Our customers pack wall plugs with their screws into small clear boxes, and most still count them out by hand. They keep getting complaints about short boxes. I want us to build an automatic anchor boxing machine. One person sets empty, open boxes in at one end; the machine puts in an exact count of plugs and screws, shuts the lid and delivers the box at the other end. Tool the first one for 6 x 30 plugs and 3.5 x 30 screws with 7 mm heads, ten of each to a box, at 20 boxes a minute or better. The box is 37 x 60 x 28 mm shut, with a lid hinged on a long side, and weighs up to 0.2 kg full. The machine should hold two litres of each kind, which for screws is about 6 kg. The operator must be able to turn away for ten seconds without boxes being missed.

It goes into ordinary packing rooms: 3 m by 1.2 m of floor, nothing above 1.6 m, and no more than 400 kg. There's a single-phase 220 V socket, so stay under 1 kW, and shop air at 0.5 MPa. The emergency stop has to cut the drives and the air, and must not set off a new powered stroke.

We'd build about 30 a year, to order. It's a mid-priced machine: cost matters, but a wrong count costs the customer more. We're a sheet-metal and machine-building shop, with no budget for moulds or press tools, and two fitters do the assembly.

The designer's answer:

**What three seconds have to hold**

Twenty boxes a minute gives 3 s a box. In that time ten plugs and ten screws must be separated, counted, held and dropped, and the box must move on. Counting therefore has to run while the previous box is moving, so each kind needs its own feeder, counter and holding gate.

I consider weighing the batch. A scale would share a table with two vibrating feeders and need time to settle. I count pieces through a light frame instead. This needs them in single file, which is a bowl feeder's work.

For moving boxes, a rotary table with 20 places at 100 mm pitch would be 2,000 / π = 640 mm across. Behind it stands a bowl of about 540. Together they take 1,180 of the 1,200 mm depth and leave nothing for frame or ducts. A straight belt in front of the bowls fits. It also leaves about 500 mm open for loading: five carriers, or 15 s at 20 a minute, which covers the operator's ten.

**From bowl to box**

The bowls stand 680 mm apart on a table at 902 mm. Each track ends over a counting frame, below which a 60 mm wide duct falls at 45 degrees to one shared funnel. That slope is well above the friction angle of plastic or steel on stainless sheet. A blade holds the batch in the duct until the box is ready. Shut, it stands about 1 mm off the rising floor on its uphill side, so a 3.5 mm screw cannot slip under. A small finger drops 15 mm in front of the track's end when the count is reached, and the bowl creeps for the last piece.

The open lid stands 37 mm above the box's rim. A fixed spout that clears it would leave a gap longer than a 30 mm screw, and pieces could bounce out. So the funnel moves. Raised, its spout clears an upright lid by 2.7 mm; after 40 mm of stroke its tip is level with the rim. The spout is 30 x 50 outside, against the box's 35 x 58 opening. Its end is mitred to push a leaning lid upright.

A locator bar sets four boxes at once against the rear fence. It stops where the box's front face belongs, with 0.5 mm of play, so its 200 N doesn't crush them. Further on, a bent folder lays the lid over and a tongue holds it down until the closer presses it shut.

**Shaking 17 kg with a small magnet**

Each bowl stands on three packs of three spring leaves, 3 mm thick and leaning 25 degrees, so it lifts as it twists. The free length is 98 mm. One leaf gives 12EI/L³ = 235 N/mm; nine at 130 mm radius, with their lean, give 9 x 235,000 x 0.13² / cos² 25° = 43,500 N m/rad. Swinging the bowl 0.24 degrees directly would take 43,500 x 0.0042 = 183 N m. The magnet gives 570 N x 381 mm / 2π = 35 N m. The drive must therefore run just below resonance, which I estimate at 53 to 56 Hz. The feeder's controller covers 40 to 120 Hz and is set to suit.

At that swing a leaf bends 0.6 mm, and its stress is 3Eδt/L² = 115 MPa each way. Smooth spring steel endures some 400, but fretting at the clamps lowers that, so an endurance run must prove the leaves. The bowl drops 0.25 mm, inside the magnet's 0.7 mm gap.

The base is sand-cast iron, so that the bowl moves more than its base; the top disc is cast A356 to keep the moving side light. Simple patterns suffice for 60 of each a year. Rubber isolators keep most of the shake out of the table.

A cast bowl would need a pattern for each size and is hard to alter. I weld the bowls from laser-cut and rolled 304, with tracks of 25 x 2 flat bar, and fitters trim the tooling by bending it. At the wall, the last wiper leaves 8.6 mm for plugs and 8.1 mm for screw heads. That passes one layer; two plugs would stand 12 mm high and two heads 14.

**Stepping the belt**

A T10 belt on 25-tooth pulleys moves 250 mm a turn, and 5,000 mm of belt carries exactly 50 carriers. Belt, carriers and full boxes come to about 10 kg. At 4 m/s² they need 40 N, plus some 30 N of friction; with pulleys and rotor that is under 4 N m at the shaft. The 4.5 N m stepper through a 5:1 reducer gives 22 N m at standstill. I rate the drive at 250 N in the belt, or 10 N m, to leave room for speed and jams. A step takes 100/400 + 0.1 = 0.35 s.

For 2,000 N of belt pull on a shaft, the moment at its middle is 1,000 N x 68 mm = 68 N m. In 28 mm C45 that is 32 MPa before the keyway, which about doubles it; C45 endures some 200. Self-aligning bearings tolerate end plates that are set by separate jack screws. The upper run slides on acetal strips, the lower on acetal skids.

**Pressing the lid**

Two 20 mm pistons give 314 N at the shop's 0.5 MPa. The pad sits 74 mm from their axis, a moment of 23 N m, so plain rod bushes give way to a ball-guided slide table rated for 30. The 6 mm aluminium arm sees 314 x 45 / 240 = 59 MPa where it leaves the end of the slide table. With the twist of its 20 mm sidestep that is some 75, pulsing from zero; 6061-T6 endures about 95 each way. Sponge 10 mm thick, squeezed by 3.5, takes up differences between boxes.

**Frame, wiring and assembly**

The stand is sawn 50 mm steel tube, welded and powder coated. An 8 mm table top and its rails weigh about 72 kg. A rail-free 25 mm plate would weigh 160 and take the machine past 400 kg. Brackets, ducts and covers are laser-cut and bent 304; cabinet and console are coated DC01. Milling and turning are mostly kept to end plates, housings, shafts, castings and a few small pieces of the bowls. Cylinders, valves, sensors, drive units and controls are bought.

Blue tubes, 6 mm and for the count gates 4 mm, run from a valve bank between the bowls. Sensor leads, except that of the belt's home sensor, meet in one distribution box, and cables pass the table in glands and grommets. The stop drops the contactor for motor and feeders and vents the air, while the bank's coils stay as they are.

The stand comes first, then cabinet, conveyor with its stations, air, console, gates, feeders and count gates. Two fitters need a hoist for this: a feeder drive weighs about 60 kg before its bowl. Counting frames are checked for clearance under the bowls with the bowls full, because the isolators settle. For service, a drive cover opens at two catches once its four screws are out, and the belt at its pin.

**Check against the brief**

- Exact count of ten and ten: to be tested. Two pieces that overlap in the light frame could read as one; if they do, the track's end must part them, or each full box be weighed.
- 20 boxes a minute: to be tested. Lowering, dropping, lifting, settling and stepping add up to about 1.8 s. An estimated 220 mm/s in the bowl gives 7 pieces a second, so ten take 1.4 s.
- Box size: met for a true 37 x 60 mm: the carrier leaves 1 mm, bar and fence 0.5. Real boxes are still to be measured. Reliable lid closing: to be tested.
- Two litres: met, lying about 30 mm deep round the bowl's cone.
- Ten seconds away: met as drawn, 15 s; the closer's guard has yet to leave that length open.
- Floor and height: within bounds as drawn, 2,614 x 1,010 mm with the cabinet's door shut, and 1,434 mm high; to be checked with hood and guard fitted and the sound covers open for filling.
- Mass: about 320 kg estimated, without the hood, guard and sound covers still to come; to be weighed.
- Power: about 800 W estimated. The ratings add up to 440 + 288 + 120 = 848 VA before losses; to be measured.
- Emergency stop: cutting the drives and the air is met in the circuit; that no new stroke starts is to be tested. Vented count fingers still spring up 15 mm, and a raised funnel, closer or batch gate may sink under its own weight; the guard must keep hands out, or rod locks hold them. Valves that fall back as their pilot air goes could start one; if they do, they must be piloted from ahead of the dump valve.
- Cost: not costed; quotes and shop hours must be added up before release.

Some weak spots can hurt people, and those I don't accept. The nose pulley is open and the closer has no finger guard, so both need a risk assessment before delivery. Before release the pulley must get a fixed hood, and the closer a fixed guard that also takes in the funnel, the locator bar and the batch and count gates; jams will then take longer to clear. Plain sheet won't do for either, because both must let the boxes through. A box with its lid upright needs a gap 64 mm high, and one that tumbles off the nose 46. An arm fits through anything over 40, and ISO 13857 then asks for 850 mm to the moving parts. Measured from the funnel's mouth, which reaches 129 mm past the spout's middle, that ends 24 mm inside the tail's hood and leaves nothing for loading, where 500 are needed. At the nose the slide is 200 mm long, and with the 386 mm of floor still free it would come to about 670. Still to be worked out is a way in and out that only a box can pass, or a device that stops the drives and the air before a hand gets there. The unlined bowls will be loud, and could harm the operator's hearing. Each needs a sound cover before release, and the noise at the loading place has to be measured with both bowls running. Still to be worked out is how a cover fits round the track's end, the counting frame and the count gate, how it opens for filling under 1.6 m, and how much it quietens. Safe guarding and protection from noise are therefore both missed: the model still lacks the hood, the guard and both sound covers.

Another stays open. Nothing measures the bowls' swing, so feed may drift as they empty. A run from full to empty must hold the rate, or the controllers need a swing sensor. Each bowl is tooled for one size of piece, as the brief allows.

design.py (build123d, millimetres) builds the pieces and their assembly, and ends with product, the parts list, where each made piece names the folder of its shop programs. Its other words: bodies: what moves as one, the first standing still; joins: how the copies of a body hold; joints: a tree, each at 0 in the pose drawn; after: joints that move first; holds_by: the pair that keeps a setting, or hand, or load; couples: gears, screws, belts and cables; springs: their two ends; cables: drawn only; order: each copy with the way it comes from, and how far; show: about six seconds of the product at work; bends: pressed aside as the other moves; yearly: how many are made in a year; spec: the ratings, loads, sizes and flows of such a product; drives: what moves each axis; tools: tool points with their payload; unit: two parts of one bought reducer or screw. Part 1 of 5:

FILE: design.py
"""Automatic anchor boxing machine: two bowl feeders count wall plugs and screws into boxes on an indexing belt."""

import math
from contextlib import contextmanager
from functools import cache

from build123d import *


# ---- Stand and table: x from the left face, y from the front face, z from the floor
STAND_W, STAND_D, STAND_TOP = 1150, 960, 615
TUBE, TUBE_WALL, TUBE_R = 50, 3, 5
LEG_END, FOOT_PLATE_T, LEG_CAP_T = 115, 10, 10
RAIL_PAD_T = 30  # the side rails lie so much under the front rail, a finger's gap of over 25 below the returning carriers
RIVET_NUT_HOLE, RIVET_NUT_HEAD, RIVET_NUT_RISE, RIVET_NUT_L, CLINCH_HOLE = 7, 10, 1, 12, 5.4  # M5 rivet nuts in tube, M4 clinch nuts in sheet
TIE_Z, MID_LEG_Y = 205, 400
TABLE_Z, TABLE_T, TABLE_Y, TABLE_RAIL_H = 902, 8, 220, 40
NOTCH_X, NOTCH_Y = 415, 330
TABLE_RAIL_Z = TABLE_Z - TABLE_T - TABLE_RAIL_H
LEG_X = (TUBE / 2, STAND_W - TUBE / 2)
FOOT_D, FOOT_H, FOOT_STUD, FOOT_TOP = 100, 24, 16, 150
TABLE_CABLE_D = 25
TABLE_CABLE_HOLES = [(75, 770), (1010, 865), (485, 555), (1005, 300)]  # two glands for the magnets' leads, two grommets

# ---- Conveyor
LANE_Y, SHAFT_Z = 160, 675
NOSE_X, SHAFT_SPAN = -780, 2375
TAIL_X = NOSE_X + SHAFT_SPAN
BEAM_W, BEAM_H, BEAM_GAP, BEAM_SETBACK = 40, 80, 160, 50  # 40 x 80 profile with 8 mm slots
SLOT_W, SLOT_LIP, SLOT_DEPTH, SLOT_OFFSET, CORE_D = 8, 4.5, 12.2, 20, 6.8
BEAM_X, BEAM_L = NOSE_X + BEAM_SETBACK, SHAFT_SPAN - 2 * BEAM_SETBACK
BEAM_TOP = SHAFT_Z + BEAM_H / 2
BEAM_FACE = BEAM_GAP / 2 + BEAM_W  # from the lane's middle to a beam's outer face
BEAM_MID = BEAM_FACE - BEAM_W / 2
CROSS_BAR_X = (-590, -185, 215, 565, 970, 1385)
TOOTH_PITCH, PULLEY_TEETH, BELT_W, BELT_BACK = 10, 25, 150, 1  # T10 belt, pinned shut in place
TOOTH_H, TOOTH_TIP, TOOTH_ROOT = 2.5, 3.5, 5.3
PITCH_R = TOOTH_PITCH * PULLEY_TEETH / (2 * math.pi)
BELT_L = 2 * SHAFT_SPAN + TOOTH_PITCH * PULLEY_TEETH
STEP, FILL_X = 100, 545  # carrier pitch; a carrier stops under the funnel here
CLOSE_X = FILL_X - 3 * STEP
RUN_CARRIERS = 24  # on each straight run; one more rides on each pulley
LUG_W, LUG_L, LUG_H, CARRIER_SCREW_Y = 10, 48, 5, 15  # threaded lugs welded on the belt
CARRIER_W, CARRIER_L, CARRIER_H = 41, 56, 14  # 1 wider inside than the box, which can tip only 6 degrees in it
SHEET, WELD_GAP = 1.5, 0.1
BOX_W, BOX_L, BOX_H, BOX_WALL = 37, 60, 28, 1
BOX_Z = SHAFT_Z + PITCH_R + BELT_BACK + LUG_H + SHEET
BOX_TOP = BOX_Z + BOX_H
STRIP_W, STRIP_H, STRIP_Y = 30, 16, 30  # wear strips, under the ends of the lugs
STRIP_WEAR, STRIP_LEAD_IN = 1.5, 30  # the screws' heads lie so far under the sliding face; each end slopes at so many degrees to lead the belt's teeth on
SKID_X, SKID_L, SKID_SPAN, SKID_T, SKID_SCREW_X = (-70, 570, 1210), 60, (-10, 55), 8, 15  # under the edges of the lower run, which sags 1 between them
FORK, FORK_GAP, FORK_SCREW_Z = (12, 144, 90), (120, 60), (20, 50)  # the home sensor sees each carrier's walls on the lower run
HOME_X, HOME_Z, HOME_BRACKET, HOME_SCREW_X = 1000, 537, (58, 30, 25), (20, 46)  # bracket: length, width, neck
GUIDE_W, GUIDE_H, GUIDE_T = 32, 15, 3
PHOTOCELL, CLOSER_PHOTOCELL = (14, 32, 20, -1), (60, 40, 40, 1)  # width, height, depth, side of the post
PHOTOCELL_Z, PHOTOCELL_ARM, PHOTOCELL_DIP = 790, 30, 33  # each looks down at the rear wall of a box
SENSOR_POST_X = {"closer": 190, "fill": FILL_X + PHOTOCELL_ARM + PHOTOCELL[0] // 2, "tail": 1260}
SHELF_X, SHELF_L, SHELF_W, SHELF_T, SHELF_RISE, SHELF_SCREW_X, SHELF_SETBACK = 125, 170, 50, 5, 37, (160, 240), 10
GUIDES = {  # start, end, screws
    "left": (-615, 220, (-560, -165, 165)),
    "right": (835, 1430, (880, 1380)),
    "rear": (-615, 1430, (-560, -165, 900, 1380)),
}
PLATE_T, PLATE_H, PLATE_L = 12, 100, 160  # end plates: length from the shaft to the square end
PLATE_SLOT_X, PLATE_SLOT_L, PLATE_SCREW_X = 102, 78, (82, 124)
HOUSING_D, HOUSING_L, HOUSING_SPIGOT, HOUSING_SCREW_R = 68, 24, 30, 28
BEARING_BORE, BEARING_SPLIT, BEARING_D, BEARING_W = 20, 28.6, 47, 18  # 2204 self-aligning, sealed; its balls and seals go with the outer ring
HOUSING_BORE, JOURNAL_D, BEARING_FLOAT = BEARING_D + 0.02, BEARING_BORE + 0.01, 0.5  # H7 and k5; each outer ring slides, so far off its shoulder
SHAFT_D, SHAFT_HALF, SHAFT_END = 28, BEAM_FACE - HOUSING_L + BEARING_FLOAT, 130
STUB_D, STUB_START, STUB_END = 14, 116, 165  # drive end in the reducer
PULLEY_KEY, STUB_KEY = (8, 7, 40, 4), (5, 5, 25, 3)  # DIN 6885: width, height, length, depth in the shaft
PULLEY_KEY_Y, STUB_KEY_Y, PULLEY_HALF, HUB_D, HUB_L = -70, 149, 78.5, 50, 14
TENSION_L, TENSION_H, TENSION_T, TENSION_GAP, JACK_OFFSET, JACK_L, JACK_THREAD = 35, 76, 16, 20, 7, 70, 14
MOTOR_W, MOTOR_L, ENCODER_L, MOTOR_HOLES, MOTOR_PILOT = 86, 80, 15, 69.6, 73  # NEMA 34
REDUCER_L, REDUCER_PILOT, REDUCER_RATIO, REDUCER_FLANGE, MOTOR_FLANGE = 75, 40, 5, 14, 9
OUTPUT_HUB_L, INPUT_HUB_L, MOTOR_SHAFT_D = 37, 33, 14
HOOD_X, HOOD_L, HOOD_D, HOOD_H, HOOD_SPACER, HOOD_SCREW_X = 1500, 166, 470, 154, 15, (20, 75)
HOOD_Z = SHAFT_Z + PLATE_H / 2 + HOOD_SPACER
TRUNK_X, TRUNK_W, TRUNK_H, TRUNK_SPACER, TRUNK_TAB_W, TRUNK_TAB_X = (300, 1495), 60, 15, 5, 30, (520, 950, 1300)  # cover over the leads behind the lane
SLIDE_START, SLIDE_L, SLIDE_SLOPE, SLIDE_WALL = (10, -75), 200, 35, 25  # start: from the nose shaft
SLIDE_SCREW_X, SLIDE_SCREW_Z = (18, 38), 43
BRACKET_T, BRACKET_W, BRACKET_H, BRACKET_FOOT, BRACKET_SCREW_X, BRACKET_SCREW_Y = 3, 54, 90, 40, 13, 23
FENCE_T, FENCE_Y, FENCE_Z, FLARE_ANGLE = 2, BOX_L / 2 + 0.5, 736, 25  # two fences flare out to the guides and bring each box to the lane's middle
FENCE_END, CHEEK_W, CHEEK_TOP, FENCE_WINDOW = CLOSE_X - 40, 60, 782, (14, 8)  # cheeks shut the sides under the spout
COVER_X, COVER_L, COVER_REACH, COVER_H, COVER_Z, COVER_SCREW_X = 722, 206, BEAM_FACE - FENCE_Y - FENCE_T - WELD_GAP, 95, 755, 70
FOLDER_X, FOLDER_L, FOLDER_REACH, FOLDER_LIP, FOLDER_ANGLE, FOLDER_SCREW_X, FOLDER_T = 360, 140, 155, 35, 30, 45, 3
TONGUE_W, TONGUE_END = 16, CLOSE_X - 5  # the folder's tongue keeps the lid down until the pad presses it

# ---- Stations. Twin-rod cylinders: bore, stroke, width, thickness, body length, rod, rod pitch, end plate
GATE_CYLINDER = (16, 50, 54, 21, 112, 8, 24, 8)
LIFT_CYLINDER = (16, 40, 54, 21, 102, 8, 24, 8)
LOCATOR_CYLINDER = (16, 10, 54, 21, 72, 8, 24, 8)
CLOSER_CYLINDER = (20, 50, 62, 25, 140, 10, 28, 10)
SLIDE_RAIL, SLIDE_TABLE, SLIDE_THREAD = (20, 8), (42, 14, 130), 14
END_SETBACK = {CLOSER_CYLINDER: 1}  # from the mounting face: the closer's end plate runs clear of its upright
PLATE_GAP, PORT_INSET, MOUNT_INSET, MOUNT_GRIP, END_SCREW_X = 2, 12, 15, 16, 12
SIDE_SCREW_X = 22
UPRIGHT_Y, UPRIGHT_T, UPRIGHT_FOOT, UPRIGHT_SCREW_X = 72, 4, 35, 20
CLOSER_OFFSET, LIFT_OFFSET = 20, 30  # the upright cylinders stand this far right of their carriers
CLOSER_SLOTS, CLOSER_SIDE_SLOT = ((62, 119), (32, 178)), 14  # length and height; the closer is set up or down in them by 4
CLOSER_H, CLOSER_SPAN, LIFT_H, LIFT_SPAN = 207, (-35, 40), 152, (-49, 40)
ELBOW_H, ELBOW_REACH = 11, 18
PAD_W, PAD_L, PAD_T, PAD_SCREW_Y, ARM_T, ARM_W = 44, 59, 10, 18, 6, 40  # pad
FACING_T, FACING_SQUEEZE = 10, 3.5  # the sponge under the pad is squeezed 35% on the lid at the end of the stroke
ARM_Z = BOX_TOP + CLOSER_CYLINDER[1] + FACING_T - FACING_SQUEEZE + PAD_T
CLOSER_Z = ARM_Z + ARM_T + CLOSER_CYLINDER[7] + PLATE_GAP  # the body's rod end
LIFT_Z = BEAM_TOP + LIFT_H
LIFT_PLATE_Z = LIFT_Z + LIFT_CYLINDER[1] + PLATE_GAP + LIFT_CYLINDER[7] / 2
LOCATOR_X, LOCATOR_BASE, LOCATOR_BAR, LOCATOR_SCREW_X = FILL_X - 3 * STEP / 2, (86, 44, 5), (380, 18, 8), 35  # the bar sets the four boxes from spout to closer against the rear fence
LOCATOR_Y = LANE_Y - BOX_L / 2 - LOCATOR_CYLINDER[1] - LOCATOR_BAR[2] - LOCATOR_CYLINDER[7] - PLATE_GAP
FUNNEL_TOP, FUNNEL_H = 945, 110
FUNNEL_MOUTH = (-83, 129, -85, 55)  # left, right, front, back, from the spout's middle
SPOUT_W, SPOUT_L, SPOUT_H = 30, 50, 46  # its tip passes over the open lid and dips to the box's rim; its mitre pushes a leaning lid upright
THROAT = (SPOUT_W / 2 - 2.9, SPOUT_L / 2 - 2.9)  # the funnel's walls end over the spout's bore, so that no ledge is left
CATCHER_L, CATCHER_DROP = 30, 4.5  # a flap at 45 degrees gathers a lid that lies back
HANGER_T, HANGER_TOP_W, HANGER_FOOT_W = 4, 150, 60
RIB_T, RIB_X, RIB_DROP = 2, 20, 65  # two ribs from the hanger to the funnel's front

# ---- Gate stations: x across the duct, y uphill, z from the duct's top at the gate
GATES = {"left": (435, 386, 1205, 22), "right": (707, 392, 1221, -22)}  # x, y, z, turn
DUCT_W, DUCT_DEPTH, DUCT_RUN, DUCT_SLOPE = 60, 58, 205, 45  # depth: upright; run: in plan
HOPPER_FRONT, HOPPER_BACK, HOPPER_TOP, HOPPER_BACK_H, LID_L = 16, 66, 57, 42, 290  # the hopper's top keeps the counting frame clear of a bowl that has settled on its isolators
DUCT_SCREWS = [(-32, -60), (-8, -36)]
POST_T, POST_W, POST_FOOT_T, HEAD_T, HEAD_Z, HEAD_H = 12, 50, 8, 8, 100, 100
POST_FOOT, POST_BOLTS = (70, 76), [(6, -22), (6, 18)]
POST_X, POST_BACK = -DUCT_W / 2 - POST_T / 2, HEAD_T
GATE_CYLINDER_Z, BLADE_T = 95, 2
GATE_PLATE_Z = GATE_CYLINDER_Z - GATE_CYLINDER[1] - PLATE_GAP - GATE_CYLINDER[7] / 2
FRAME_T, FRAME_BAR, FRAME_SCREW_Z = 14, 8, (HOPPER_TOP - 18, HOPPER_TOP - 6)  # counting frame
COUNT_ARM_T, COUNT_ARM_SCREW_X, COUNT_STROKE, COUNT_BODY = 4, (-15, 15), 15, 45
COUNT_AHEAD, FILE_INSET = 11, 4  # the finger drops in line with the file, beyond the track's end, and so pinches nothing
COUNT_DROP, COUNT_TAIL, FINGER_D, FINGER_H, FINGER_OUT = 17, 30, 16, 10, 14  # the tail sets the raised finger 12 above the track

# ---- Bowl feeders: z from the table
FEEDERS, DRIVE_TURNS = {"left": (245, 620), "right": (925, 620)}, {"left": 0, "right": -120}
ISOLATOR_D, ISOLATOR_H, ISOLATOR_R, ISOLATOR_ANGLES = 40, 30, 165, (-30, 90, 210)
SHOE_T, SHOE_L = 8, 50
SHOE_TURNS = {"left": (0, 0, 0), "right": (0, -30, 0)}  # one is swung aside, so that its bolt misses the rail under the table
BASE_D, BASE_Z, BASE_FLOOR, BASE_SHOULDER, BASE_TOP, BASE_RIM = 400, SHOE_T + ISOLATOR_H, 68, 108, 123, 22
BASE_SOLE_D, BASE_BELLY, DRAFT, ROOT_R = 372, 62, 2, 3
SHELL_D, SHELL_T, SHELL_TOP, SHELL_SEAM, SHELL_CABLE = 385, 1, 300, -50, (175, 228)
SHELL_SCREW_ANGLES, SHELL_SCREW_Z, CATCH_Z = (-125, -65, 25, 145), 115, (133, 270)
DISC_D, DISC_Z, DISC_T, DISC_HUB_D, DISC_HUB_Z = 380, 303, 15, 110, 278
LEAF_L, LEAF_W, LEAF_T, LEAF_HOLES, LEAF_BOLT_X, LEAVES = 139, 40, 3, 116, (-10, 10), 3  # the bowls ring at about 56 and 53 Hz
SPRING_R, SPRING_Z, SPRING_LEAN, SPRING_ANGLES = 130, 216, 25, (30, 150, 270)  # the throw is 14 degrees at the top track; a swing of 0.2 degrees feeds 220 mm/s
SPACER_T, CLAMP_T, CLAMP_L, SEAT_W, SEAT_BACK, SEAT_STOCK, SPRING_TAP = 1, 6, 18, 50, 42, 3, 22
PACK_T = LEAVES * LEAF_T + (LEAVES - 1) * SPACER_T
ARMATURE, ARMATURE_SCREW_X, ARMATURE_SINK, MAGNET_GAP = (96, 50, 22), 36, 12, 0.7
EARTH_R, EARTH_ANGLE, EARTH_THREAD = 140, 210, 8  # earth terminals on base and top disc
MAGNET_H, MAGNET_FOOT, MAGNET_STUDS, STUD_L = 100, (130, 110, 10), (104, 84), 130
MAGNET_Z = DISC_HUB_Z - ARMATURE[2] - MAGNET_GAP - MAGNET_H
BOWL_FLOOR_T, BOWL_T = 3, 2
BOWL_Z = DISC_Z + DISC_T + BOWL_FLOOR_T
SPIRAL_R, SPIRAL_WIDEN, SPIRAL_RISE = 196, 24, 32  # the first half turn's wall; gain in a turn
BOWLS = {"left": (6, -46, 115), "right": (7, 46, 142)}  # half turns, bearing of the track's start, height of the rim
TRACK_W, TRACK_CANT, WALL_SKIRT = 25, 8, 3  # the track leans toward its wall, which reaches so far under it
RAMP_END, RAMP_T, RAMP_SLOPE, RAMP_TOE, BUTT_GAP = 50, 6, 4, 5, 0.015  # degrees round the bowl, plate, degrees of climb, length left to the toe's weld; degrees left at each butt weld
CONE_R, CONE_H, CONE_FLAT, BOSS_D, CAP_H = 162, 24, 30, 40, 28
BOWL_LUG_W, BOWL_LUG_T, BOWL_LUG_ANGLES = 26, 3, (28, 118, 208, 298)
WIPER_L, WIPER_W, WIPER_ANGLE, WIPER_START = 130, 18, 55, -9
WIPERS = {"left": ("Wiper", 27), "right": ("Deep wiper", 31.5)}  # name, lip; the last of each bowl passes one layer: 8.6 for plugs, 8.1 for the screws' heads of 7
WIPER_BEARINGS = {"left": (-62, 174, 114), "right": (60, 20, -52)}
SELECTOR_L, SELECTOR_H, SELECTOR_AT, SELECTOR_ANGLE = 98, 16, 130, 22  # leaves a ledge of 6.3 for 6 x 30 plugs on the left, and of 5.4 for 3.5 x 30 screws on the right
WIPER_PIN = (6, 35)  # the front wiper of each bowl has a pin to bend it by

# ---- Controls
CONSOLE_X, CONSOLE_W, CONSOLE_D, CONSOLE_H, CONSOLE_T = 900, 250, 145, 260, 2
CONSOLE_KNEE, CONSOLE_LEAN, CONSOLE_LIP = 98, 60, 20
CONSOLE_BOLTS = [(-85, 80), (45, 80)]
SCREEN, SCREEN_CUT, SCREEN_GLASS, SCREEN_DEEP = (206, 148, 6), (192, 138), (154, 86), 30  # 7 inch panel
BUTTON_Z, BUTTON_PITCH, BUTTON_HOLE, LEGEND_T = 45, 54, 22.3, 1
CABINET_X, CABINET_DEEP, CABINET_W, CABINET_H, CABINET_T, CABINET_RIM = 960, 180, 440, 310, 2, 20
CABINET_LEG_SCREWS, CABINET_TIE_SCREWS, CABINET_SCREW_X = (60, 250), (80, 360), LEG_X[1] - 8
CABINET_RAILS, RAIL_L, RAIL_H, RAIL_SCREW_Y = (225, 90), 396, 7.5, (-192, 192)  # EN 60715 35 mm rail
ROOF_GLANDS, FLOOR_GLANDS = [(140, y) for y in (125, 156, 230, 270, 315, 360, 193, 397)], [(30, 59), (30, 90), (70, 380)]
GLAND_D, GLAND_HOLE, GLAND_THREAD, LONG_THREAD, GLAND_H, GLAND_NUT = 16, 16.2, 7, 15, 23, (22, 5)  # M16 x 1.5, for cables of 4.5 to 10
INLET_X, INLET_Z, INLET_D, MAIN_SWITCH_AT = 70, 90, 30, (130, 55)  # the cord's plug passes the rear leg; the switch stands on the roof
DOOR_INSET, HINGE_D, HINGE_L, HINGE_PIN, HINGE_Z, DOOR_SWING = 6, 10, 40, (5.5, 14), (55, 255), 180  # the door opens against the rear leg
HINGE_AT = (CABINET_DEEP + CABINET_T + HINGE_D / 2 + WELD_GAP, CABINET_W - DOOR_INSET + 4)
LOCK_Y, LOCK_D, LOCK_L, LOCK_PLUG, LOCK_CAM = 42, 19, 10, 13, (35, 16, 2)
LOCK_FLANGE, LOCK_CUT, LOCK_SCREW_AT, LOCK_HOOK = (60, 52, 3), (48, 21), (-18, 19), 14  # the cam is hooked through the cut-out and behind the rim
VENT_L, VENT_W, VENT_Y, VENT_Z, VENT_PITCH, VENTS = 120, 4, 300, (50, 230), 10, 4
FLOOR_STUD, DOOR_STUD, STAND_STUD_Z = (130, 300), (370, 160), 240  # earth studs
DOOR_LOOP = [(160, 410, 30), (160, 410, 110), (100, 410, 130)]  # corners of the door's earth lead, beside the hinges
DEVICES = {  # rail, place along it, width, height, depth
    "Circuit breaker": (0, 58, 36, 85, 70), "Contactor": (0, 105, 45, 80, 85), "Safety relay": (0, 145, 22.5, 99, 110),
    "Power supply": (0, 190, 45, 100, 113), "PLC": (0, 315, 150, 90, 80),
    "Stepper driver": (1, 75, 56, 118, 110), "Terminal row": (1, 340, 120, 48, 45),
}
CONTROLLER_Y, CONTROLLER = (150, 225), (60, 118, 110)  # feeder controllers on the lower rail
COUNT_VALVES = (0, 6)  # 3/2 valves with one outlet for 4 mm tube; the others are 5/2
VALVES, VALVE_PITCH, VALVE_X, VALVE_Y, VALVE_Z = 7, 19, 615, 470, 950
VALVE_T, VALVE_H, VALVE_DEEP, VALVE_PORT_Z, VALVE_FITTING = 27, 62, 48, (42, 22), 12
VALVE_SCREW_X, VALVE_SCREW_Z, VALVE_BOLTS = 73, 20, [(-60, -22), (60, -22)]
SENSOR_BOX, SENSOR_BOX_X, SENSOR_BOX_Y, SENSOR_BOX_SCREW_X = (140, 30, 18), 560, 410, (-64, 64)
REGULATOR_Z, REGULATOR_SCREW_Z = 800, (820, 840)
SHUT_OFF_Y, DUMP_Y, DUMP_END = 42, 87, 110  # behind the regulator's middle
AIR_TUBE_D, TIE_BAND, TIE_HEAD = 6, (2.5, 1), (4.5, 3.5, 4.5)  # cable ties keep each cylinder's two tubes together

# ---- Standard screws: pitch, clearance hole, cap head, button head (across, high), key, nut (across flats, high)
PITCH = {4: 0.7, 5: 0.8, 6: 1, 8: 1.25, 10: 1.5, 12: 1.75, 16: 2, 22: 1, 30: 1.5}
CLEAR = {4: 4.5, 5: 5.5, 6: 6.6, 8: 9, 10: 11, 12: 13.5}
CAP_HEAD = {4: 7, 5: 8.5, 6: 10, 8: 13, 10: 16, 12: 18}
BUTTON_HEAD = {4: (7.6, 2.2), 5: (9.5, 2.75), 6: (10.5, 3.3)}
KEY = {4: 3, 5: 4, 6: 5, 8: 6, 10: 8, 12: 10}
NUT = {4: (7, 3.2), 6: (10, 5.2), 10: (16, 8.4), 16: (24, 14.8)}
HEXAGONS = {"ISO4032": NUT, "ISO4035": {12: (18, 6)}, "ISO4017": {6: (10, 4)}}
SINK, WASHER_T = 2.24, 1.6  # an ISO 10642 head, in diameters
STANDARD = {
    "Foot lock nut": "ISO4032 M16", "Washer M6": "ISO7089 M6", "Clinch nut": "CLINCH M4",
    "Cap screw M4x12": "ISO4762 M4x12", "Cap screw M4x16": "ISO4762 M4x16", "Cap screw M4x20": "ISO4762 M4x20", "Cap screw M4x25": "ISO4762 M4x25",
    "Cap screw M5x12": "ISO4762 M5x12", "Cap screw M5x16": "ISO4762 M5x16",
    "Cap screw M6x12": "ISO4762 M6x12", "Cap screw M6x16": "ISO4762 M6x16", "Cap screw M6x20": "ISO4762 M6x20", "Cap screw M6x25": "ISO4762 M6x25",
    "Button screw M4x6": "ISO7380 M4x6", "Button screw M4x8": "ISO7380 M4x8", "Button screw M5x16": "ISO7380 M5x16", "Button screw M6x12": "ISO7380 M6x12",
    "Beam screw": "ISO4762 M8x20", "Strip screw with thread lock": "ISO10642 M6x25", "Blade screw with thread lock": "ISO7380 M4x8",
    "Hanger screw with thread lock": "ISO7380 M4x12", "Housing screw": "ISO10642 M5x25", "Set screw with thread lock": "ISO4026 M6x12", "Jack screw": f"ISO4017 M6x{JACK_L}",
    "Hood screw": "ISO7380 M5x25", "Shelf screw": "ISO7380 M6x55", "Locator bar screw": "ISO10642 M4x14", "Post bolt": "ISO4762 M6x16", "Count cylinder nut": "ISO4035 M12",
    "Shoe screw": "ISO10642 M8x16", "Shoe bolt": "ISO4762 M8x16", "Magnet stud": "ROD M10x130", "Magnet nut": "ISO4032 M10", "Armature screw with thread lock": "ISO4762 M8x25",
    "Spring bolt": "ISO4762 M8x35", "Bowl bolt": "ISO4762 M12x80", "Console bolt": "ISO4762 M5x10", "Valve bracket bolt": "ISO4762 M6x12",
    "Sensor box screw": "ISO4762 M4x25", "Jack lock nut": "ISO4032 M6",
    "Carrier screw with thread lock": "ISO7380 M4x6", "Cover screw with thread lock": "ISO7380 M5x10", "Lug screw with thread lock": "ISO7380 M6x12",
}

UP, DOWN, LEFT, RIGHT, FRONT, BACK = (0, 0, 1), (0, 0, -1), (-1, 0, 0), (1, 0, 0), (0, -1, 0), (0, 1, 0)
LOW, HIGH = (Align.CENTER, Align.CENTER, Align.MIN), (Align.CENTER, Align.CENTER, Align.MAX)
CUT = Mode.SUBTRACT


# ======== Features that many pieces share
def sin(angle):
    return math.sin(math.radians(angle))


def cos(angle):
    return math.cos(math.radians(angle))


def tan(angle):
    return math.tan(math.radians(angle))


def spot(x, y, z, way=UP, along=None):
    """A place whose z axis points along way."""
    return Plane((x, y, z), x_dir=along, z_dir=way).location


def rim_spot(r, angle, z):
    """A place on a cylinder about z that faces outward."""
    return spot(r * cos(angle), r * sin(angle), z, (cos(angle), sin(angle), 0), (-sin(angle), cos(angle), 0))


def block(x0, x1, y0, y1, z0, z1, mode=Mode.ADD):
    with Locations((x0, y0, z0)):
        Box(x1 - x0, y1 - y0, z1 - z0, align=Align.MIN, mode=mode)


def boss(d, height, *places):
    with Locations(*places):
        Cylinder(d / 2, height, align=LOW)


def drill(d, depth, *places):
    with Locations(*places):
        Cylinder(d / 2, depth, align=HIGH, mode=CUT)


def tap(d, depth, *places):
    """A blind thread, with the tap drill's hole and point under it."""
    core, deep = round(d - PITCH[d] + 0.01, 1), depth + 3 * PITCH[d]
    drill(d, depth, *places)
    drill(core, deep, *places)
    with Locations(*places), Locations((0, 0, -deep)):
        Cone(0, core / 2, core / 2 / tan(59), align=HIGH, mode=CUT)


def countersink(d, depth, *places, under=0):
    drill(CLEAR[d], depth, *places)
    with Locations(*places):
        Cone(d / 2, SINK * d / 2 + under, (SINK - 1) * d / 2 + under, align=HIGH, mode=CUT)


def slot(length, width, depth, *places):
    with BuildSketch() as shape:
        SlotOverall(length, width)
    for place in places:
        extrude(place * shape.sketch, amount=-depth, mode=CUT)


def outline(points, plane=Plane.XY, corner=0):
    with BuildSketch(plane) as shape:
        with BuildLine():
            Polyline(*points, close=True)
        make_face()
        if corner:
            fillet(shape.vertices(), corner)
    return shape.sketch


def folded(points, t, plane):
    """The section of a bent sheet. The points are its outside and turn left; the inner radius is one thickness."""
    with BuildSketch(plane) as shape:
        with BuildLine():
            FilletPolyline(*points, radius=2 * t)
        outside = shape.pending_edges
        wire = Wire(outside)
        sides = [Face(wire.offset_2d(t, side=side)) for side in (Side.LEFT, Side.RIGHT)]
        add(min(sides, key=lambda face: face.area))
    return shape.sketch


def sweep_by(section, x=0, y=0, z=0, mode=Mode.ADD):
    way = Vector(x, y, z)
    extrude(section, amount=way.length, dir=way.normalized(), mode=mode)


def spin(points, mode=Mode.ADD):
    """Revolves (radius, z) points about z."""
    revolve(outline(points, Plane.XZ), Axis.Z, mode=mode)


def hexagon(across, height, z=0, mode=Mode.ADD):
    with BuildSketch(Plane.XY.offset(z)) as shape:
        RegularPolygon(across / 2, 6, major_radius=False)
    extrude(shape.sketch, amount=height, mode=mode)


def plate(w, h, t, corner=2):
    sweep_by(outline([(-w / 2, -h / 2), (w / 2, -h / 2), (w / 2, h / 2), (-w / 2, h / 2)], corner=corner), z=t)


def tube(length, w=TUBE, h=TUBE, wall=TUBE_WALL, r=TUBE_R, mitres=(0, 0)):
    """Box tube along z from 0; a mitre takes 45 degrees off the +x side of that end."""
    with BuildSketch() as section:
        RectangleRounded(w, h, r)
        RectangleRounded(w - 2 * wall, h - 2 * wall, r - wall, mode=CUT)
    extrude(section.sketch, amount=length)
    if mitres[0]:
        split(bisect_by=Plane((0, 0, w / 2), z_dir=(-1, 0, 1)))
    if mitres[1]:
        split(bisect_by=Plane((0, 0, length - w / 2), z_dir=(-1, 0, -1)))


# ======== Stand and table
def make_stand_tube(length):
    with BuildPart() as part:
        tube(length)
    return part.part


def make_front_leg():
    return make_stand_tube(STAND_TOP - LEG_CAP_T - LEG_END - FOOT_PLATE_T)


def make_rear_leg():
    return make_stand_tube(TABLE_RAIL_Z - LEG_END - FOOT_PLATE_T)


def make_cross_rail():
    return make_stand_tube(STAND_W - 2 * TUBE)


def make_middle_leg(side):
    with BuildPart() as part:
        tube(TABLE_RAIL_Z - TIE_Z - TUBE)
        if side == "left":
            drill(RIVET_NUT_HOLE, TUBE_WALL, *[spot(-TUBE / 2, 0, z - TIE_Z - TUBE, LEFT) for z in REGULATOR_SCREW_Z])
        else:
            drill(RIVET_NUT_HOLE, TUBE_WALL, *[spot(CABINET_SCREW_X - LEG_X[1], TUBE / 2, RIVET_NUT_RISE + z, BACK) for z in CABINET_LEG_SCREWS])
    return part.part


def make_low_tie(side):
    with BuildPart() as part:  # lies along y, its -y face on top
        tube(STAND_D - 2 * TUBE)
        if side == "right":
            drill(RIVET_NUT_HOLE, TUBE_WALL, *[spot(CABINET_SCREW_X - LEG_X[1], -TUBE / 2, MID_LEG_Y + RIVET_NUT_RISE + y, FRONT) for y in CABINET_TIE_SCREWS])
    return part.part


def make_side_rail():
    return make_stand_tube(MID_LEG_Y - TUBE)


TABLE_RAILS = {  # length, mitred ends
    "side": (STAND_D - TABLE_Y, (1, 1)), "rear": (STAND_W, (1, 1)), "front": (NOTCH_X, (1, 1)),
    "notch": (NOTCH_Y - TABLE_Y, (1, 0)), "cross": (STAND_W - 2 * TUBE, (0, 0)),
}


def make_table_rail(which):
    with BuildPart() as part:
        tube(TABLE_RAILS[which][0], h=TABLE_RAIL_H, mitres=TABLE_RAILS[which][1])
    return part.part


def make_foot_plate():
    with BuildPart() as part:
        plate(TUBE, TUBE, FOOT_PLATE_T, TUBE_R)
        drill(FOOT_STUD, FOOT_PLATE_T, (0, 0, FOOT_PLATE_T))
    return part.part


CAP_HOLES = [(x, LANE_Y - BEAM_FACE - BRACKET_SCREW_Y - TUBE / 2) for x in (-BRACKET_SCREW_X, BRACKET_SCREW_X)]


def make_leg_cap():
    with BuildPart() as part:  # carries a front conveyor bracket
        plate(TUBE, TUBE, LEG_CAP_T, TUBE_R)
        drill(6, LEG_CAP_T, *[(x, y, LEG_CAP_T) for x, y in CAP_HOLES])
    return part.part


def make_rail_pad():
    with BuildPart() as part:  # carries a rear conveyor bracket
        Box(TUBE, TUBE, RAIL_PAD_T, align=LOW)
        tap(6, 12, *[(x, y, RAIL_PAD_T) for x, y in CAP_HOLES])
    return part.part


def make_table_top():
    right = STAND_W - NOTCH_X
    with BuildPart() as part:  # x and y as on the stand, its top face at z = 0
        sweep_by(outline([(0, TABLE_Y), (NOTCH_X, TABLE_Y), (NOTCH_X, NOTCH_Y), (right, NOTCH_Y), (right, TABLE_Y), (STAND_W, TABLE_Y), (STAND_W, STAND_D), (0, STAND_D)], corner=4), z=-TABLE_T)
        drill(GLAND_HOLE, TABLE_T, *TABLE_CABLE_HOLES[:2])
        drill(TABLE_CABLE_D, TABLE_T, *TABLE_CABLE_HOLES[2:])
        for d, screws in ((8, "Shoe bolt"), (6, "Post bolt"), (6, "Valve bracket bolt"), (4, "Sensor box screw"), (5, "Console bolt")):
            drill(d, TABLE_T, *[(place.position.X, place.position.Y, 0) for place in AT[screws]])
    return part.part


def make_foot_pad():
    with BuildPart() as part:
        spin([(0, 0), (FOOT_D / 2, 0), (FOOT_D / 2, 8), (FOOT_D / 2 - 3, 11), (20, FOOT_H - 2), (18, FOOT_H), (0, FOOT_H)])
        drill(FOOT_STUD, 14, (0, 0, FOOT_H))
        drill(10, FOOT_H, (36, 0, FOOT_H))  # for a floor anchor
    return part.part


def make_foot_stud():
    with BuildPart() as part:
        spin([(0, FOOT_H - 14), (FOOT_STUD / 2, FOOT_H - 14), (FOOT_STUD / 2, FOOT_H), (17, FOOT_H), (17, FOOT_H + 4), (FOOT_STUD / 2, FOOT_H + 8),
              (FOOT_STUD / 2, FOOT_TOP - 1), (FOOT_STUD / 2 - 1, FOOT_TOP), (0, FOOT_TOP)])
        hexagon(24, 9, FOOT_H + 4)
    return part.part


# ======== Conveyor
@cache
def profile_section():
    """The 40 x 80 slotted profile: 40 along x, 80 along y."""
    mouth, wide, floor = SLOT_W / 2, 10, 4.5
    groove = [(mouth, 1), (mouth, -SLOT_LIP), (wide, -SLOT_LIP), (wide, -SLOT_LIP - 2), (floor, -SLOT_DEPTH)]
    void = [(17, -7.5), (17, 7.5), (13, 7.5), (6, 14), (-6, 14), (-13, 7.5)]
    with BuildSketch() as section:
        RectangleRounded(BEAM_W, BEAM_H, 2)
        mouths = [Pos(0, BEAM_H / 2), *[Pos(BEAM_W / 2, y) * Rot(0, 0, -90) for y in (-SLOT_OFFSET, SLOT_OFFSET)]]
        with Locations(*[Rot(0, 0, turn) * place for turn in (0, 180) for place in mouths]):
            Polygon(*[(-x, y) for x, y in groove], *groove[::-1], align=None, mode=CUT)
        Polygon(*void, *[(-x, -y) for x, y in void], align=None, mode=CUT)
        with GridLocations(0, 2 * SLOT_OFFSET, 1, 2):
            Circle(CORE_D / 2, mode=CUT)
        with GridLocations(BEAM_W - 10, BEAM_H - 10, 2, 2):
            Rectangle(5, 5, mode=CUT)
    return section.sketch


def make_beam():
    holes = [x + dx - BEAM_X for x in CROSS_BAR_X for dx in (-SLOT_OFFSET, SLOT_OFFSET)]
    with BuildPart() as part:  # along z; the -x face looks outward
        extrude(profile_section(), amount=BEAM_L)
        drill(14, 8, *[spot(-BEAM_W / 2, 0, z, LEFT) for z in holes])
        drill(CLEAR[8], 8, *[spot(BEAM_W / 2, 0, z, RIGHT) for z in holes])
    return part.part


def make_cross_bar():
    with BuildPart() as part:
        extrude(profile_section(), amount=BEAM_GAP)
        drill(8, 22, *[spot(0, y, z, way) for y in (-SLOT_OFFSET, SLOT_OFFSET) for z, way in ((0, DOWN), (BEAM_GAP, UP))])
    return part.part


def make_wear_strip():
    with BuildPart() as part:
        with BuildSketch(Plane.XZ):
            Trapezoid(BEAM_L, STRIP_H, STRIP_LEAD_IN, align=Align.MIN)
        extrude(amount=STRIP_W / 2, both=True)
        countersink(6, STRIP_H, *[(x - SLOT_OFFSET - BEAM_X, 0, STRIP_H) for x in CROSS_BAR_X], under=STRIP_WEAR)
    return part.part


def make_return_skid():
    with BuildPart() as part:  # hangs under a beam's slot, and reaches toward +y under the belt
        sweep_by(outline([(-SKID_L / 2, SKID_SPAN[0]), (SKID_L / 2, SKID_SPAN[0]), (SKID_L / 2, SKID_SPAN[1]), (-SKID_L / 2, SKID_SPAN[1])], corner=5), z=-SKID_T)
        drill(CLEAR[6], SKID_T, *[(x, 0, 0) for x in (-SKID_SCREW_X, SKID_SCREW_X)])
    return part.part


FORK_HOLES = [spot(-FORK[0], (FORK[1] + FORK_GAP[0]) / 4, z, LEFT) for z in FORK_SCREW_Z]


def make_home_sensor():
    t, w, h = FORK
    with BuildPart() as part:  # a fork, whose beam crosses 5 under its tips
        block(-t, 0, -w / 2, w / 2, 0, h)
        block(-t, 0, -FORK_GAP[0] / 2, FORK_GAP[0] / 2, h - FORK_GAP[1], h, CUT)
        boss(8, 8, spot(-t / 2, w / 2, 10, BACK))  # M8 socket
        drill(CLEAR[4], t, *FORK_HOLES)
    return part.part


def make_home_bracket():
    (length, w, neck), top, front = HOME_BRACKET, SHAFT_Z - BEAM_H / 2 - HOME_Z, FORK_GAP[0] / 2 - 2
    with BuildPart() as part:  # from the middle of the fork's foot
        sweep_by(folded([(length, top), (0, top), (0, FORK_SCREW_Z[0] - 10)], UPRIGHT_T, Plane.XZ.offset(-front)), y=BEAM_MID + w / 2 - front)
        block(0, length, front, BEAM_MID - w / 2, top - neck, top, CUT)
        drill(CLEAR[6], UPRIGHT_T, *[(x, BEAM_MID, top) for x in HOME_SCREW_X])
        drill(4, UPRIGHT_T, *[Pos(FORK[0], 0) * place for place in FORK_HOLES])
    return part.part


def make_guide(which):
    start, end, screws = GUIDES[which]
    if which == "rear":
        screws = (*screws, *SENSOR_POST_X.values(), *SHELF_SCREW_X)
    with BuildPart() as part:  # an angle along x; the flat leg points to +y
        block(0, end - start, 0, GUIDE_W, 0, GUIDE_T)
        block(0, end - start, 0, GUIDE_T, 0, GUIDE_H)
        drill(CLEAR[6], GUIDE_T, *[(x - start if which == "rear" else end - x, BEAM_W / 2, GUIDE_T) for x in screws])
    return part.part


def end_plate(square=False):
    """What all end plates share. The shaft is the z axis, the beam lies toward +x, the inner face is z = 0."""
    with BuildSketch() as shape:
        with Locations((PLATE_L / 2, 0)):
            Rectangle(PLATE_L, PLATE_H)
        Rectangle(PLATE_H, PLATE_H) if square else Circle(PLATE_H / 2)
    extrude(shape.sketch, amount=PLATE_T)
    drill(HOUSING_SPIGOT, PLATE_T, (0, 0, PLATE_T))
    slot(PLATE_SLOT_L, CLEAR[6], PLATE_T, *[Pos(PLATE_SLOT_X, y, PLATE_T) for y in (-SLOT_OFFSET, SLOT_OFFSET)])
    countersink(5, PLATE_T, *[Pos(0, 0, PLATE_T) * place for place in HOUSING_HOLES])


HOUSING_HOLES = [Pos(HOUSING_SCREW_R * cos(a), HOUSING_SCREW_R * sin(a)) for a in (60, 180, 300)]
MOTOR_CORNERS = [Pos(x * MOTOR_HOLES / 2, y * MOTOR_HOLES / 2) for x in (-1, 1) for y in (-1, 1)]


def make_nose_plate():
    with BuildPart() as part:
        end_plate()
        tap(4, 6, *[spot(x, y, 0, DOWN) for x in SLIDE_SCREW_X for y in (-SLIDE_SCREW_Z, SLIDE_SCREW_Z)])
    return part.part


def make_tail_plate():
    with BuildPart() as part:
        end_plate()
        tap(5, 11, *[spot(x, -PLATE_H / 2, PLATE_T / 2, FRONT) for x in HOOD_SCREW_X])
    return part.part


def make_motor_plate():
    with BuildPart() as part:
        end_plate(square=True)
        tap(5, 11, *[spot(x, PLATE_H / 2, PLATE_T / 2, BACK) for x in HOOD_SCREW_X])
        drill(REDUCER_PILOT, 4, (0, 0, PLATE_T))
        drill(CLEAR[6], PLATE_T, *[Pos(0, 0, PLATE_T) * place for place in MOTOR_CORNERS])
    return part.part


HOUSING_SEAT_Z = HOUSING_L - BEARING_W - 2 * BEARING_FLOAT
HOUSING_OUTSIDE = [(HOUSING_SPIGOT / 2 - 0.52, -4), (HOUSING_SPIGOT / 2 - 0.02, -3.5), (HOUSING_SPIGOT / 2 - 0.02, 0), (HOUSING_D / 2 - 0.5, 0), (HOUSING_D / 2, 0.5),
                   (HOUSING_D / 2, HOUSING_L - 0.5), (HOUSING_D / 2 - 0.5, HOUSING_L)]
HOUSING_INSIDE = [(BEARING_D / 2 + 0.5, HOUSING_L), (HOUSING_BORE / 2, HOUSING_L - 0.5), (HOUSING_BORE / 2, HOUSING_SEAT_Z), (20, HOUSING_SEAT_Z), (20, HOUSING_SEAT_Z - 1),
                  (11, HOUSING_SEAT_Z - 1), (11, -4)]  # the shoulder touches the outer ring only


def make_bearing_housing():
    with BuildPart() as part:
        spin(HOUSING_OUTSIDE + HOUSING_INSIDE)
        drill(5, HOUSING_L, *[Pos(0, 0, HOUSING_L) * place for place in HOUSING_HOLES])
    return part.part


def shaft_end(driven):
    """(radius, distance from the middle) along one half of a shaft."""
    r, end = (STUB_D / 2 - 0.01, STUB_END) if driven else (JOURNAL_D / 2, SHAFT_END)
    step = [(JOURNAL_D / 2, STUB_START - 0.5), (JOURNAL_D / 2 - 0.5, STUB_START), (r, STUB_START)] if driven else []
    return [(SHAFT_D / 2 - 0.01, SHAFT_HALF - 0.5), (SHAFT_D / 2 - 0.51, SHAFT_HALF), (JOURNAL_D / 2, SHAFT_HALF), *step, (r, end - 1), (r - 1, end)]


def make_shaft(driven):
    with BuildPart() as part:  # along z, keyways toward +x
        spin([(0, -SHAFT_END), *[(r, -z) for r, z in shaft_end(False)[::-1]], *shaft_end(driven), (0, shaft_end(driven)[-1][1])])
        for (w, _, length, depth), z, d in [(PULLEY_KEY, PULLEY_KEY_Y, SHAFT_D), (STUB_KEY, STUB_KEY_Y, STUB_D)][:1 + driven]:
            slot(length, w, depth, spot(d / 2, 0, z, RIGHT, UP))
    return part.part


def make_key(sizes):
    with BuildPart() as part:
        with BuildSketch():
            SlotOverall(sizes[2], sizes[0])
        extrude(amount=sizes[1])
    return part.part


def belt_point(s, h):
    """(x, z, degrees round) from the nose shaft: s along the belt from the top of the tail pulley, h above the pitch line."""
    half, s = BELT_L / 2, s % BELT_L
    if s >= half:
        x, z, turn = belt_point(s - half, h)
        return SHAFT_SPAN - x, -z, turn + 180
    turn = math.degrees(max(s - SHAFT_SPAN, 0) / PITCH_R)
    return max(SHAFT_SPAN - s, 0) - (PITCH_R + h) * sin(turn), (PITCH_R + h) * cos(turn), turn


def make_belt():
    tooth = [(-TOOTH_ROOT / 2, 0), (-TOOTH_TIP / 2, TOOTH_H), (TOOTH_TIP / 2, TOOTH_H), (TOOTH_ROOT / 2, 0)]
    inside = [belt_point(k * TOOTH_PITCH + u, -BELT_BACK - deep)[:2] for k in range(BELT_L // TOOTH_PITCH) for u, deep in tooth]
    with BuildSketch(Plane.XZ) as back:
        with Locations((SHAFT_SPAN / 2, 0)):
            SlotCenterToCenter(SHAFT_SPAN, 2 * (PITCH_R + BELT_BACK))
    with BuildPart() as part:
        extrude(Face(back.sketch.wire(), [Wire.make_polygon([(x, 0, z) for x, z in inside])]), amount=BELT_W, dir=BACK)
    return part.part


def make_belt_lugs(count):
    with BuildPart() as part:
        with Locations(*[(-k * STEP, 0) for k in range(count)]):
            Box(LUG_W, LUG_L, LUG_H, align=LOW)
        drill(4, LUG_H, *[(-k * STEP, y, LUG_H) for k in range(count) for y in (-CARRIER_SCREW_Y, CARRIER_SCREW_Y)])
    return part.part


def make_pulley():
    r = PITCH_R - BELT_BACK - 0.1
    with BuildPart() as part:  # along z, keyway toward +x
        with BuildSketch():
            Circle(r)
            with PolarLocations(r, PULLEY_TEETH):
                Polygon((-3, -1.7), (0.5, -3.4), (0.5, 3.4), (-3, 1.7), align=None, mode=CUT)
        extrude(amount=PULLEY_HALF - SHEET, both=True)
        boss(2 * r + 6, SHEET, (0, 0, -PULLEY_HALF), (0, 0, PULLEY_HALF - SHEET))
        boss(HUB_D, HUB_L, (0, 0, -PULLEY_HALF - HUB_L))
        drill(SHAFT_D, BELT_W * 2, (0, 0, PULLEY_HALF))
        block(0, SHAFT_D / 2 + 3.3, -PULLEY_KEY[0] / 2, PULLEY_KEY[0] / 2, -BELT_W, BELT_W, CUT)
        drill(6, HUB_D / 2, spot(-HUB_D / 2, 0, -PULLEY_HALF - HUB_L / 2, LEFT))
    return part.part


def make_carrier():
    w = CARRIER_W / 2
    with BuildPart() as part:
        sweep_by(folded([(-w, CARRIER_H), (-w, 0), (w, 0), (w, CARRIER_H)], SHEET, Plane.XZ.offset(CARRIER_L / 2)), y=CARRIER_L)
        drill(CLEAR[4], SHEET, *[(0, y, SHEET) for y in (-CARRIER_SCREW_Y, CARRIER_SCREW_Y)])
    return part.part


def make_box(shut):
    """The clear box, its lid hinged on the side that leads."""
    w, l, rim = BOX_W / 2, BOX_L / 2, BOX_H - BOX_WALL
    with BuildPart() as part:
        block(-w, w, -l, l, 0, rim)
        chamfer(part.edges().filter_by(Axis.Y).group_by(Axis.Z)[0], 0.8)
        block(BOX_WALL - w, w - BOX_WALL, BOX_WALL - l, l - BOX_WALL, 3.5, rim, CUT)
        block(BOX_WALL - w, w - BOX_WALL, BOX_WALL - l, l - BOX_WALL, 0, 2.5, CUT)
        block(-w, w if shut else BOX_WALL - w, -l, l, rim, BOX_H if shut else rim + BOX_W)
    return part.part


def make_tension_block():
    with BuildPart() as part:
        Box(TENSION_L, TENSION_H, TENSION_T, align=LOW)
        drill(CLEAR[6], TENSION_T, *[(0, y, TENSION_T) for y in (-SLOT_OFFSET, SLOT_OFFSET)])
        drill(6, JACK_THREAD, spot(-TENSION_L / 2, 0, JACK_OFFSET, LEFT))
        drill(CLEAR[6], TENSION_L - JACK_THREAD, spot(TENSION_L / 2, 0, JACK_OFFSET, RIGHT))
    return part.part


def angle_bracket(x0, x1, height, foot, t=BRACKET_T):
    """An angle with its back on y = 0 and its foot toward -y."""
    sweep_by(folded([(-foot, 0), (0, 0), (0, height)], t, Plane.YZ.offset(x0)), x=x1 - x0)


def make_conveyor_bracket():
    with BuildPart() as part:
        angle_bracket(-BRACKET_W / 2, BRACKET_W / 2, BRACKET_H, BRACKET_FOOT)
        drill(CLEAR[6], BRACKET_T, *[(x, -BRACKET_SCREW_Y, BRACKET_T) for x in (-BRACKET_SCREW_X, BRACKET_SCREW_X)])
        slot(48, CLEAR[6], BRACKET_T, *[spot(x, -BRACKET_T, SHAFT_Z - STAND_TOP, FRONT, UP) for x in (-BRACKET_SCREW_X, BRACKET_SCREW_X)])
    return part.part


def make_gusset(height, foot):
    with BuildPart() as part:
        sweep_by(outline([(0, 0), (foot, 0), (foot, 5), (5, height), (0, height)]), z=BRACKET_T)
    return part.part


def make_hood():
    with BuildPart() as part:  # the roof's underside is z = 0; open toward the belt
        sweep_by(folded([(HOOD_D, SHEET - HOOD_H), (HOOD_D, SHEET), (0, SHEET), (0, SHEET - HOOD_H)], SHEET, Plane.YZ), x=HOOD_L - SHEET)
        drill(CLEAR[5], SHEET, *[(p.position.X - HOOD_X, p.position.Y, SHEET) for p in AT["Hood screw"]])
    return part.part


def make_hood_end():
    with BuildPart() as part:
        plate(HOOD_D, HOOD_H, SHEET, 2 * SHEET)
    return part.part

def make_hood_floor():
    with BuildPart() as part:  # keeps fingers from the carriers as they rise
        plate(HOOD_L - SHEET, HOOD_D - 2 * (SHEET + WELD_GAP), SHEET, 1)
    return part.part


def make_lead_cover():
    (start, end), skirt, hole = TRUNK_X, SHEET - TRUNK_H, SHAFT_Z + SLOT_OFFSET - HOOD_Z
    edges = [start, *[x + side * TRUNK_TAB_W / 2 for x in TRUNK_TAB_X for side in (-1, 1)], end]
    with BuildPart() as part:  # its front is y = 0, its roof's underside z = 0
        sweep_by(folded([(TRUNK_W, skirt), (TRUNK_W, SHEET), (0, SHEET), (0, hole - 10)], SHEET, Plane.YZ.offset(start)), x=end - start)
        for x0, x1 in zip(edges[::2], edges[1::2]):
            block(x0, x1, 0, SHEET, hole - 10, skirt, CUT)
        drill(CLEAR[6], SHEET, *[spot(x, 0, hole, FRONT) for x in TRUNK_TAB_X])
    return part.part


SLIDE_PLACE = Pos(SLIDE_START[0], 0, SLIDE_START[1]) * Rot(0, -SLIDE_SLOPE, 0)  # from the nose shaft


def make_exit_slide():
    w = BEAM_FACE - 0.1
    ear = [(SLIDE_PLACE.inverse() * Pos(x, 0, z)).position for x, z in ((46, -36), (-12, -36))]
    side = [(-SLIDE_L, 0), (0, 0), (0, 4), (47, 4), *[(p.X, p.Z) for p in ear], (-25, SLIDE_WALL), (-SLIDE_L, SLIDE_WALL)]
    with BuildPart() as part:  # the floor runs down toward -x
        sweep_by(folded([(-w, 80), (-w, 0), (w, 0), (w, 80)], SHEET, Plane.YZ.offset(-SLIDE_L)), x=SLIDE_L + 80)
        sweep_by(outline(side, Plane.XZ.offset(w)), y=2 * w, mode=Mode.INTERSECT)
        drill(CLEAR[4], 2 * w, *[SLIDE_PLACE.inverse() * spot(x, w, -SLIDE_SCREW_Z, BACK) for x in SLIDE_SCREW_X])
    return part.part


def box_guide(length, reach, screw_x, t):
    """An angle on a beam's outer face (y = 0) that reaches toward +y over the belt; its top is z = 0."""
    sweep_by(folded([(reach, 0), (-t, 0), (-t, -COVER_H)], t, Plane.YZ.offset(-length / 2)), x=length)
    slot(50, CLEAR[6], t, *[spot(x, 0, SHAFT_Z + SLOT_OFFSET - COVER_Z, BACK, UP) for x in (-screw_x, screw_x)])


def make_side_cover():
    with BuildPart() as part:
        box_guide(COVER_L, COVER_REACH, COVER_SCREW_X, SHEET)
    return part.part


def make_lid_folder():
    knee = -FOLDER_L / 2 - 2 * FOLDER_T
    lip = [(knee - FOLDER_LIP * cos(FOLDER_ANGLE), FOLDER_LIP * sin(FOLDER_ANGLE) - FOLDER_T), (knee, -FOLDER_T), (0, -FOLDER_T)]
    with BuildPart() as part:
        box_guide(FOLDER_L, FOLDER_REACH, FOLDER_SCREW_X, FOLDER_T)
        sweep_by(folded(lip, FOLDER_T, Plane.XZ.offset(-FOLDER_REACH)), y=-BOX_L - 10)  # lays each lid over as it comes
        block(0, FOLDER_X - TONGUE_END, BEAM_FACE - TONGUE_W / 2, BEAM_FACE + TONGUE_W / 2, -FOLDER_T, 0)
    return part.part


def make_fence(side):
    """The front (-1) or rear (1) fence: x and z as on the machine, y from the lane's middle."""
    knee, left, right = COVER_X + COVER_L / 2 + 5, FILL_X - CHEEK_W / 2, FILL_X + CHEEK_W / 2
    tip, ramp = knee + (BEAM_GAP / 2 + GUIDE_T - FENCE_Y) / tan(FLARE_ANGLE), right + CHEEK_TOP - COVER_Z
    folder, under, over = FOLDER_X - FOLDER_L / 2 - 5, COVER_Z - FOLDER_T - WELD_GAP, BOX_Z + LOCATOR_BAR[1] + 1
    front = [(left, over), (ramp, over), (ramp, FENCE_Z)]
    rear = [(left, under), (folder, under), (folder, COVER_Z), (FENCE_END, COVER_Z), (FENCE_END, FENCE_Z)]
    face = [(tip + 5, FENCE_Z), (tip + 5, COVER_Z), (ramp, COVER_Z), (right, CHEEK_TOP), (left, CHEEK_TOP), *(rear if side > 0 else front)]
    with BuildPart() as part:
        sweep_by(folded([(FENCE_END, side * FENCE_Y), (knee, side * FENCE_Y), (tip, side * (BEAM_GAP / 2 + GUIDE_T))][::side], FENCE_T, Plane.XY.offset(FENCE_Z)), z=CHEEK_TOP - FENCE_Z)
        extrude(outline(face, Plane.XZ), amount=BEAM_FACE, both=True, mode=Mode.INTERSECT)
        if side > 0:
            sight = PHOTOCELL_Z - (BEAM_MID - FENCE_Y - FENCE_T / 2) * tan(PHOTOCELL_DIP)
            slot(*FENCE_WINDOW, FENCE_T, *[spot(x, FENCE_Y, sight, FRONT, RIGHT) for x in (FILL_X, SENSOR_POST_X["closer"] + PHOTOCELL_ARM + CLOSER_PHOTOCELL[0] / 2)])
    return part.part


def make_sensor_shelf():
    with BuildPart() as part:
        plate(SHELF_L, SHELF_W, SHELF_T)
        drill(CLEAR[6], SHELF_T, *[(x - SHELF_X - SHELF_L / 2, -SHELF_SETBACK, SHELF_T) for x in SHELF_SCREW_X])
        drill(10, SHELF_T, (SENSOR_POST_X["closer"] - SHELF_X - SHELF_L / 2, -SHELF_SETBACK, SHELF_T))
    return part.part


def make_sensor_post():
    with BuildPart() as part:
        spin([(0, -14), (3, -14), (3, 0), (4, 0), (4, 129), (3, 130), (0, 130)])
        hexagon(10, 6)
    return part.part


def photocell_head(w, side):
    return Pos(side * (PHOTOCELL_ARM + w / 2), 0) * Rot(PHOTOCELL_DIP, 0, 0)


def make_photocell(w, h, deep, side):
    """A photocell on its swivel clamp; the post is the z axis, the lens looks down toward -y."""
    with BuildPart() as part:
        boss(24, 24, spot(0, 12, 0, FRONT))
        block(*sorted((0, side * (PHOTOCELL_ARM + 2))), -7, 7, -7, 7)
        with Locations(photocell_head(w, side)):
            Box(w, deep, h)
        boss(8, 1, photocell_head(w, side) * spot(0, -deep / 2, 0, FRONT))
        drill(8, 30, (0, 0, 15))
        drill(5, 12, spot(0, -12, 0, FRONT))
    return part.part


def make_reducer_housing():
    with BuildPart() as part:  # the output flange is z = 0
        for z in (0, REDUCER_L - REDUCER_FLANGE):
            with Locations((0, 0, z)):
                Box(MOTOR_W, MOTOR_W, REDUCER_FLANGE, align=LOW)
        boss(80, REDUCER_L, (0, 0, 0))
        boss(REDUCER_PILOT - 0.04, 3, (0, 0, -3))
        drill(30, REDUCER_L + 3, (0, 0, REDUCER_L))
        drill(MOTOR_PILOT + 0.04, 3, (0, 0, REDUCER_L))
        drill(6, REDUCER_L, *[Pos(0, 0, REDUCER_L) * place for place in MOTOR_CORNERS])
    return part.part


def make_reducer_hub(bore, length, mouth):
    """The reducer's hollow output or input, with a 5 mm keyway and a lead-in at its first (0) or last (-1) face."""
    with BuildPart() as part:
        boss(29.9, length, (0, 0, 0))
        drill(bore, length, (0, 0, length))
        block(0, bore / 2 + 2.3, -2.5, 2.5, 0, length, CUT)
        chamfer(part.faces().sort_by(Axis.Z)[mouth].inner_wires()[0].edges(), 0.5)
    return part.part


def make_motor_stator():
    with BuildPart() as part:  # the flange is z = 0, the body toward +z
        Box(MOTOR_W, MOTOR_W, MOTOR_L, align=LOW)
        with Locations(*[Pos(x * 42, y * 42, MOTOR_FLANGE) for x in (-1, 1) for y in (-1, 1)]):
            Box(28, 28, MOTOR_L, align=LOW, mode=CUT)  # room for the screws
        boss(MOTOR_PILOT, 2, (0, 0, -2))
        boss(60, ENCODER_L, (0, 0, MOTOR_L))
        drill(MOTOR_SHAFT_D + 0.1, 10, spot(0, 0, -2, DOWN))
        drill(52, MOTOR_L - 16, (0, 0, MOTOR_L - 8))
        drill(6.5, MOTOR_FLANGE, *[Pos(0, 0, MOTOR_FLANGE) * place for place in MOTOR_CORNERS])
    return part.part


def make_motor_rotor():
    with BuildPart() as part:
        boss(MOTOR_SHAFT_D, 42, (0, 0, -32))
        boss(51.6, MOTOR_L - 16.4, (0, 0, 8.2))
        block(0, 9, -2.5, 2.5, -30, -8)  # its key
    return part.part


# ======== Cylinders and stations
def cylinder_holes(cylinder):
    """(x, z) of the four holes through a twin-rod cylinder."""
    return [(0, -MOUNT_INSET), *[(side * (cylinder[2] / 2 - 4), -cylinder[4] / 2) for side in (-1, 1)], (0, MOUNT_INSET - cylinder[4])]


def mount_holes(cylinder):
    """The three that take screws."""
    return cylinder_holes(cylinder)[1:] if cylinder == LOCATOR_CYLINDER else cylinder_holes(cylinder)[:3]


def ports(cylinder):
    side = 1 if cylinder == CLOSER_CYLINDER else -1
    return [spot(side * cylinder[2] / 2, -cylinder[3] / 2, z, (side, 0, 0), FRONT) for z in (-PORT_INSET, PORT_INSET - cylinder[4])]


def groove_x(cylinder):
    """Where the reed switches lie: over the pistons, or beside a slide table."""
    return cylinder[2] / 2 - 5 if cylinder == CLOSER_CYLINDER else cylinder[6] / 2
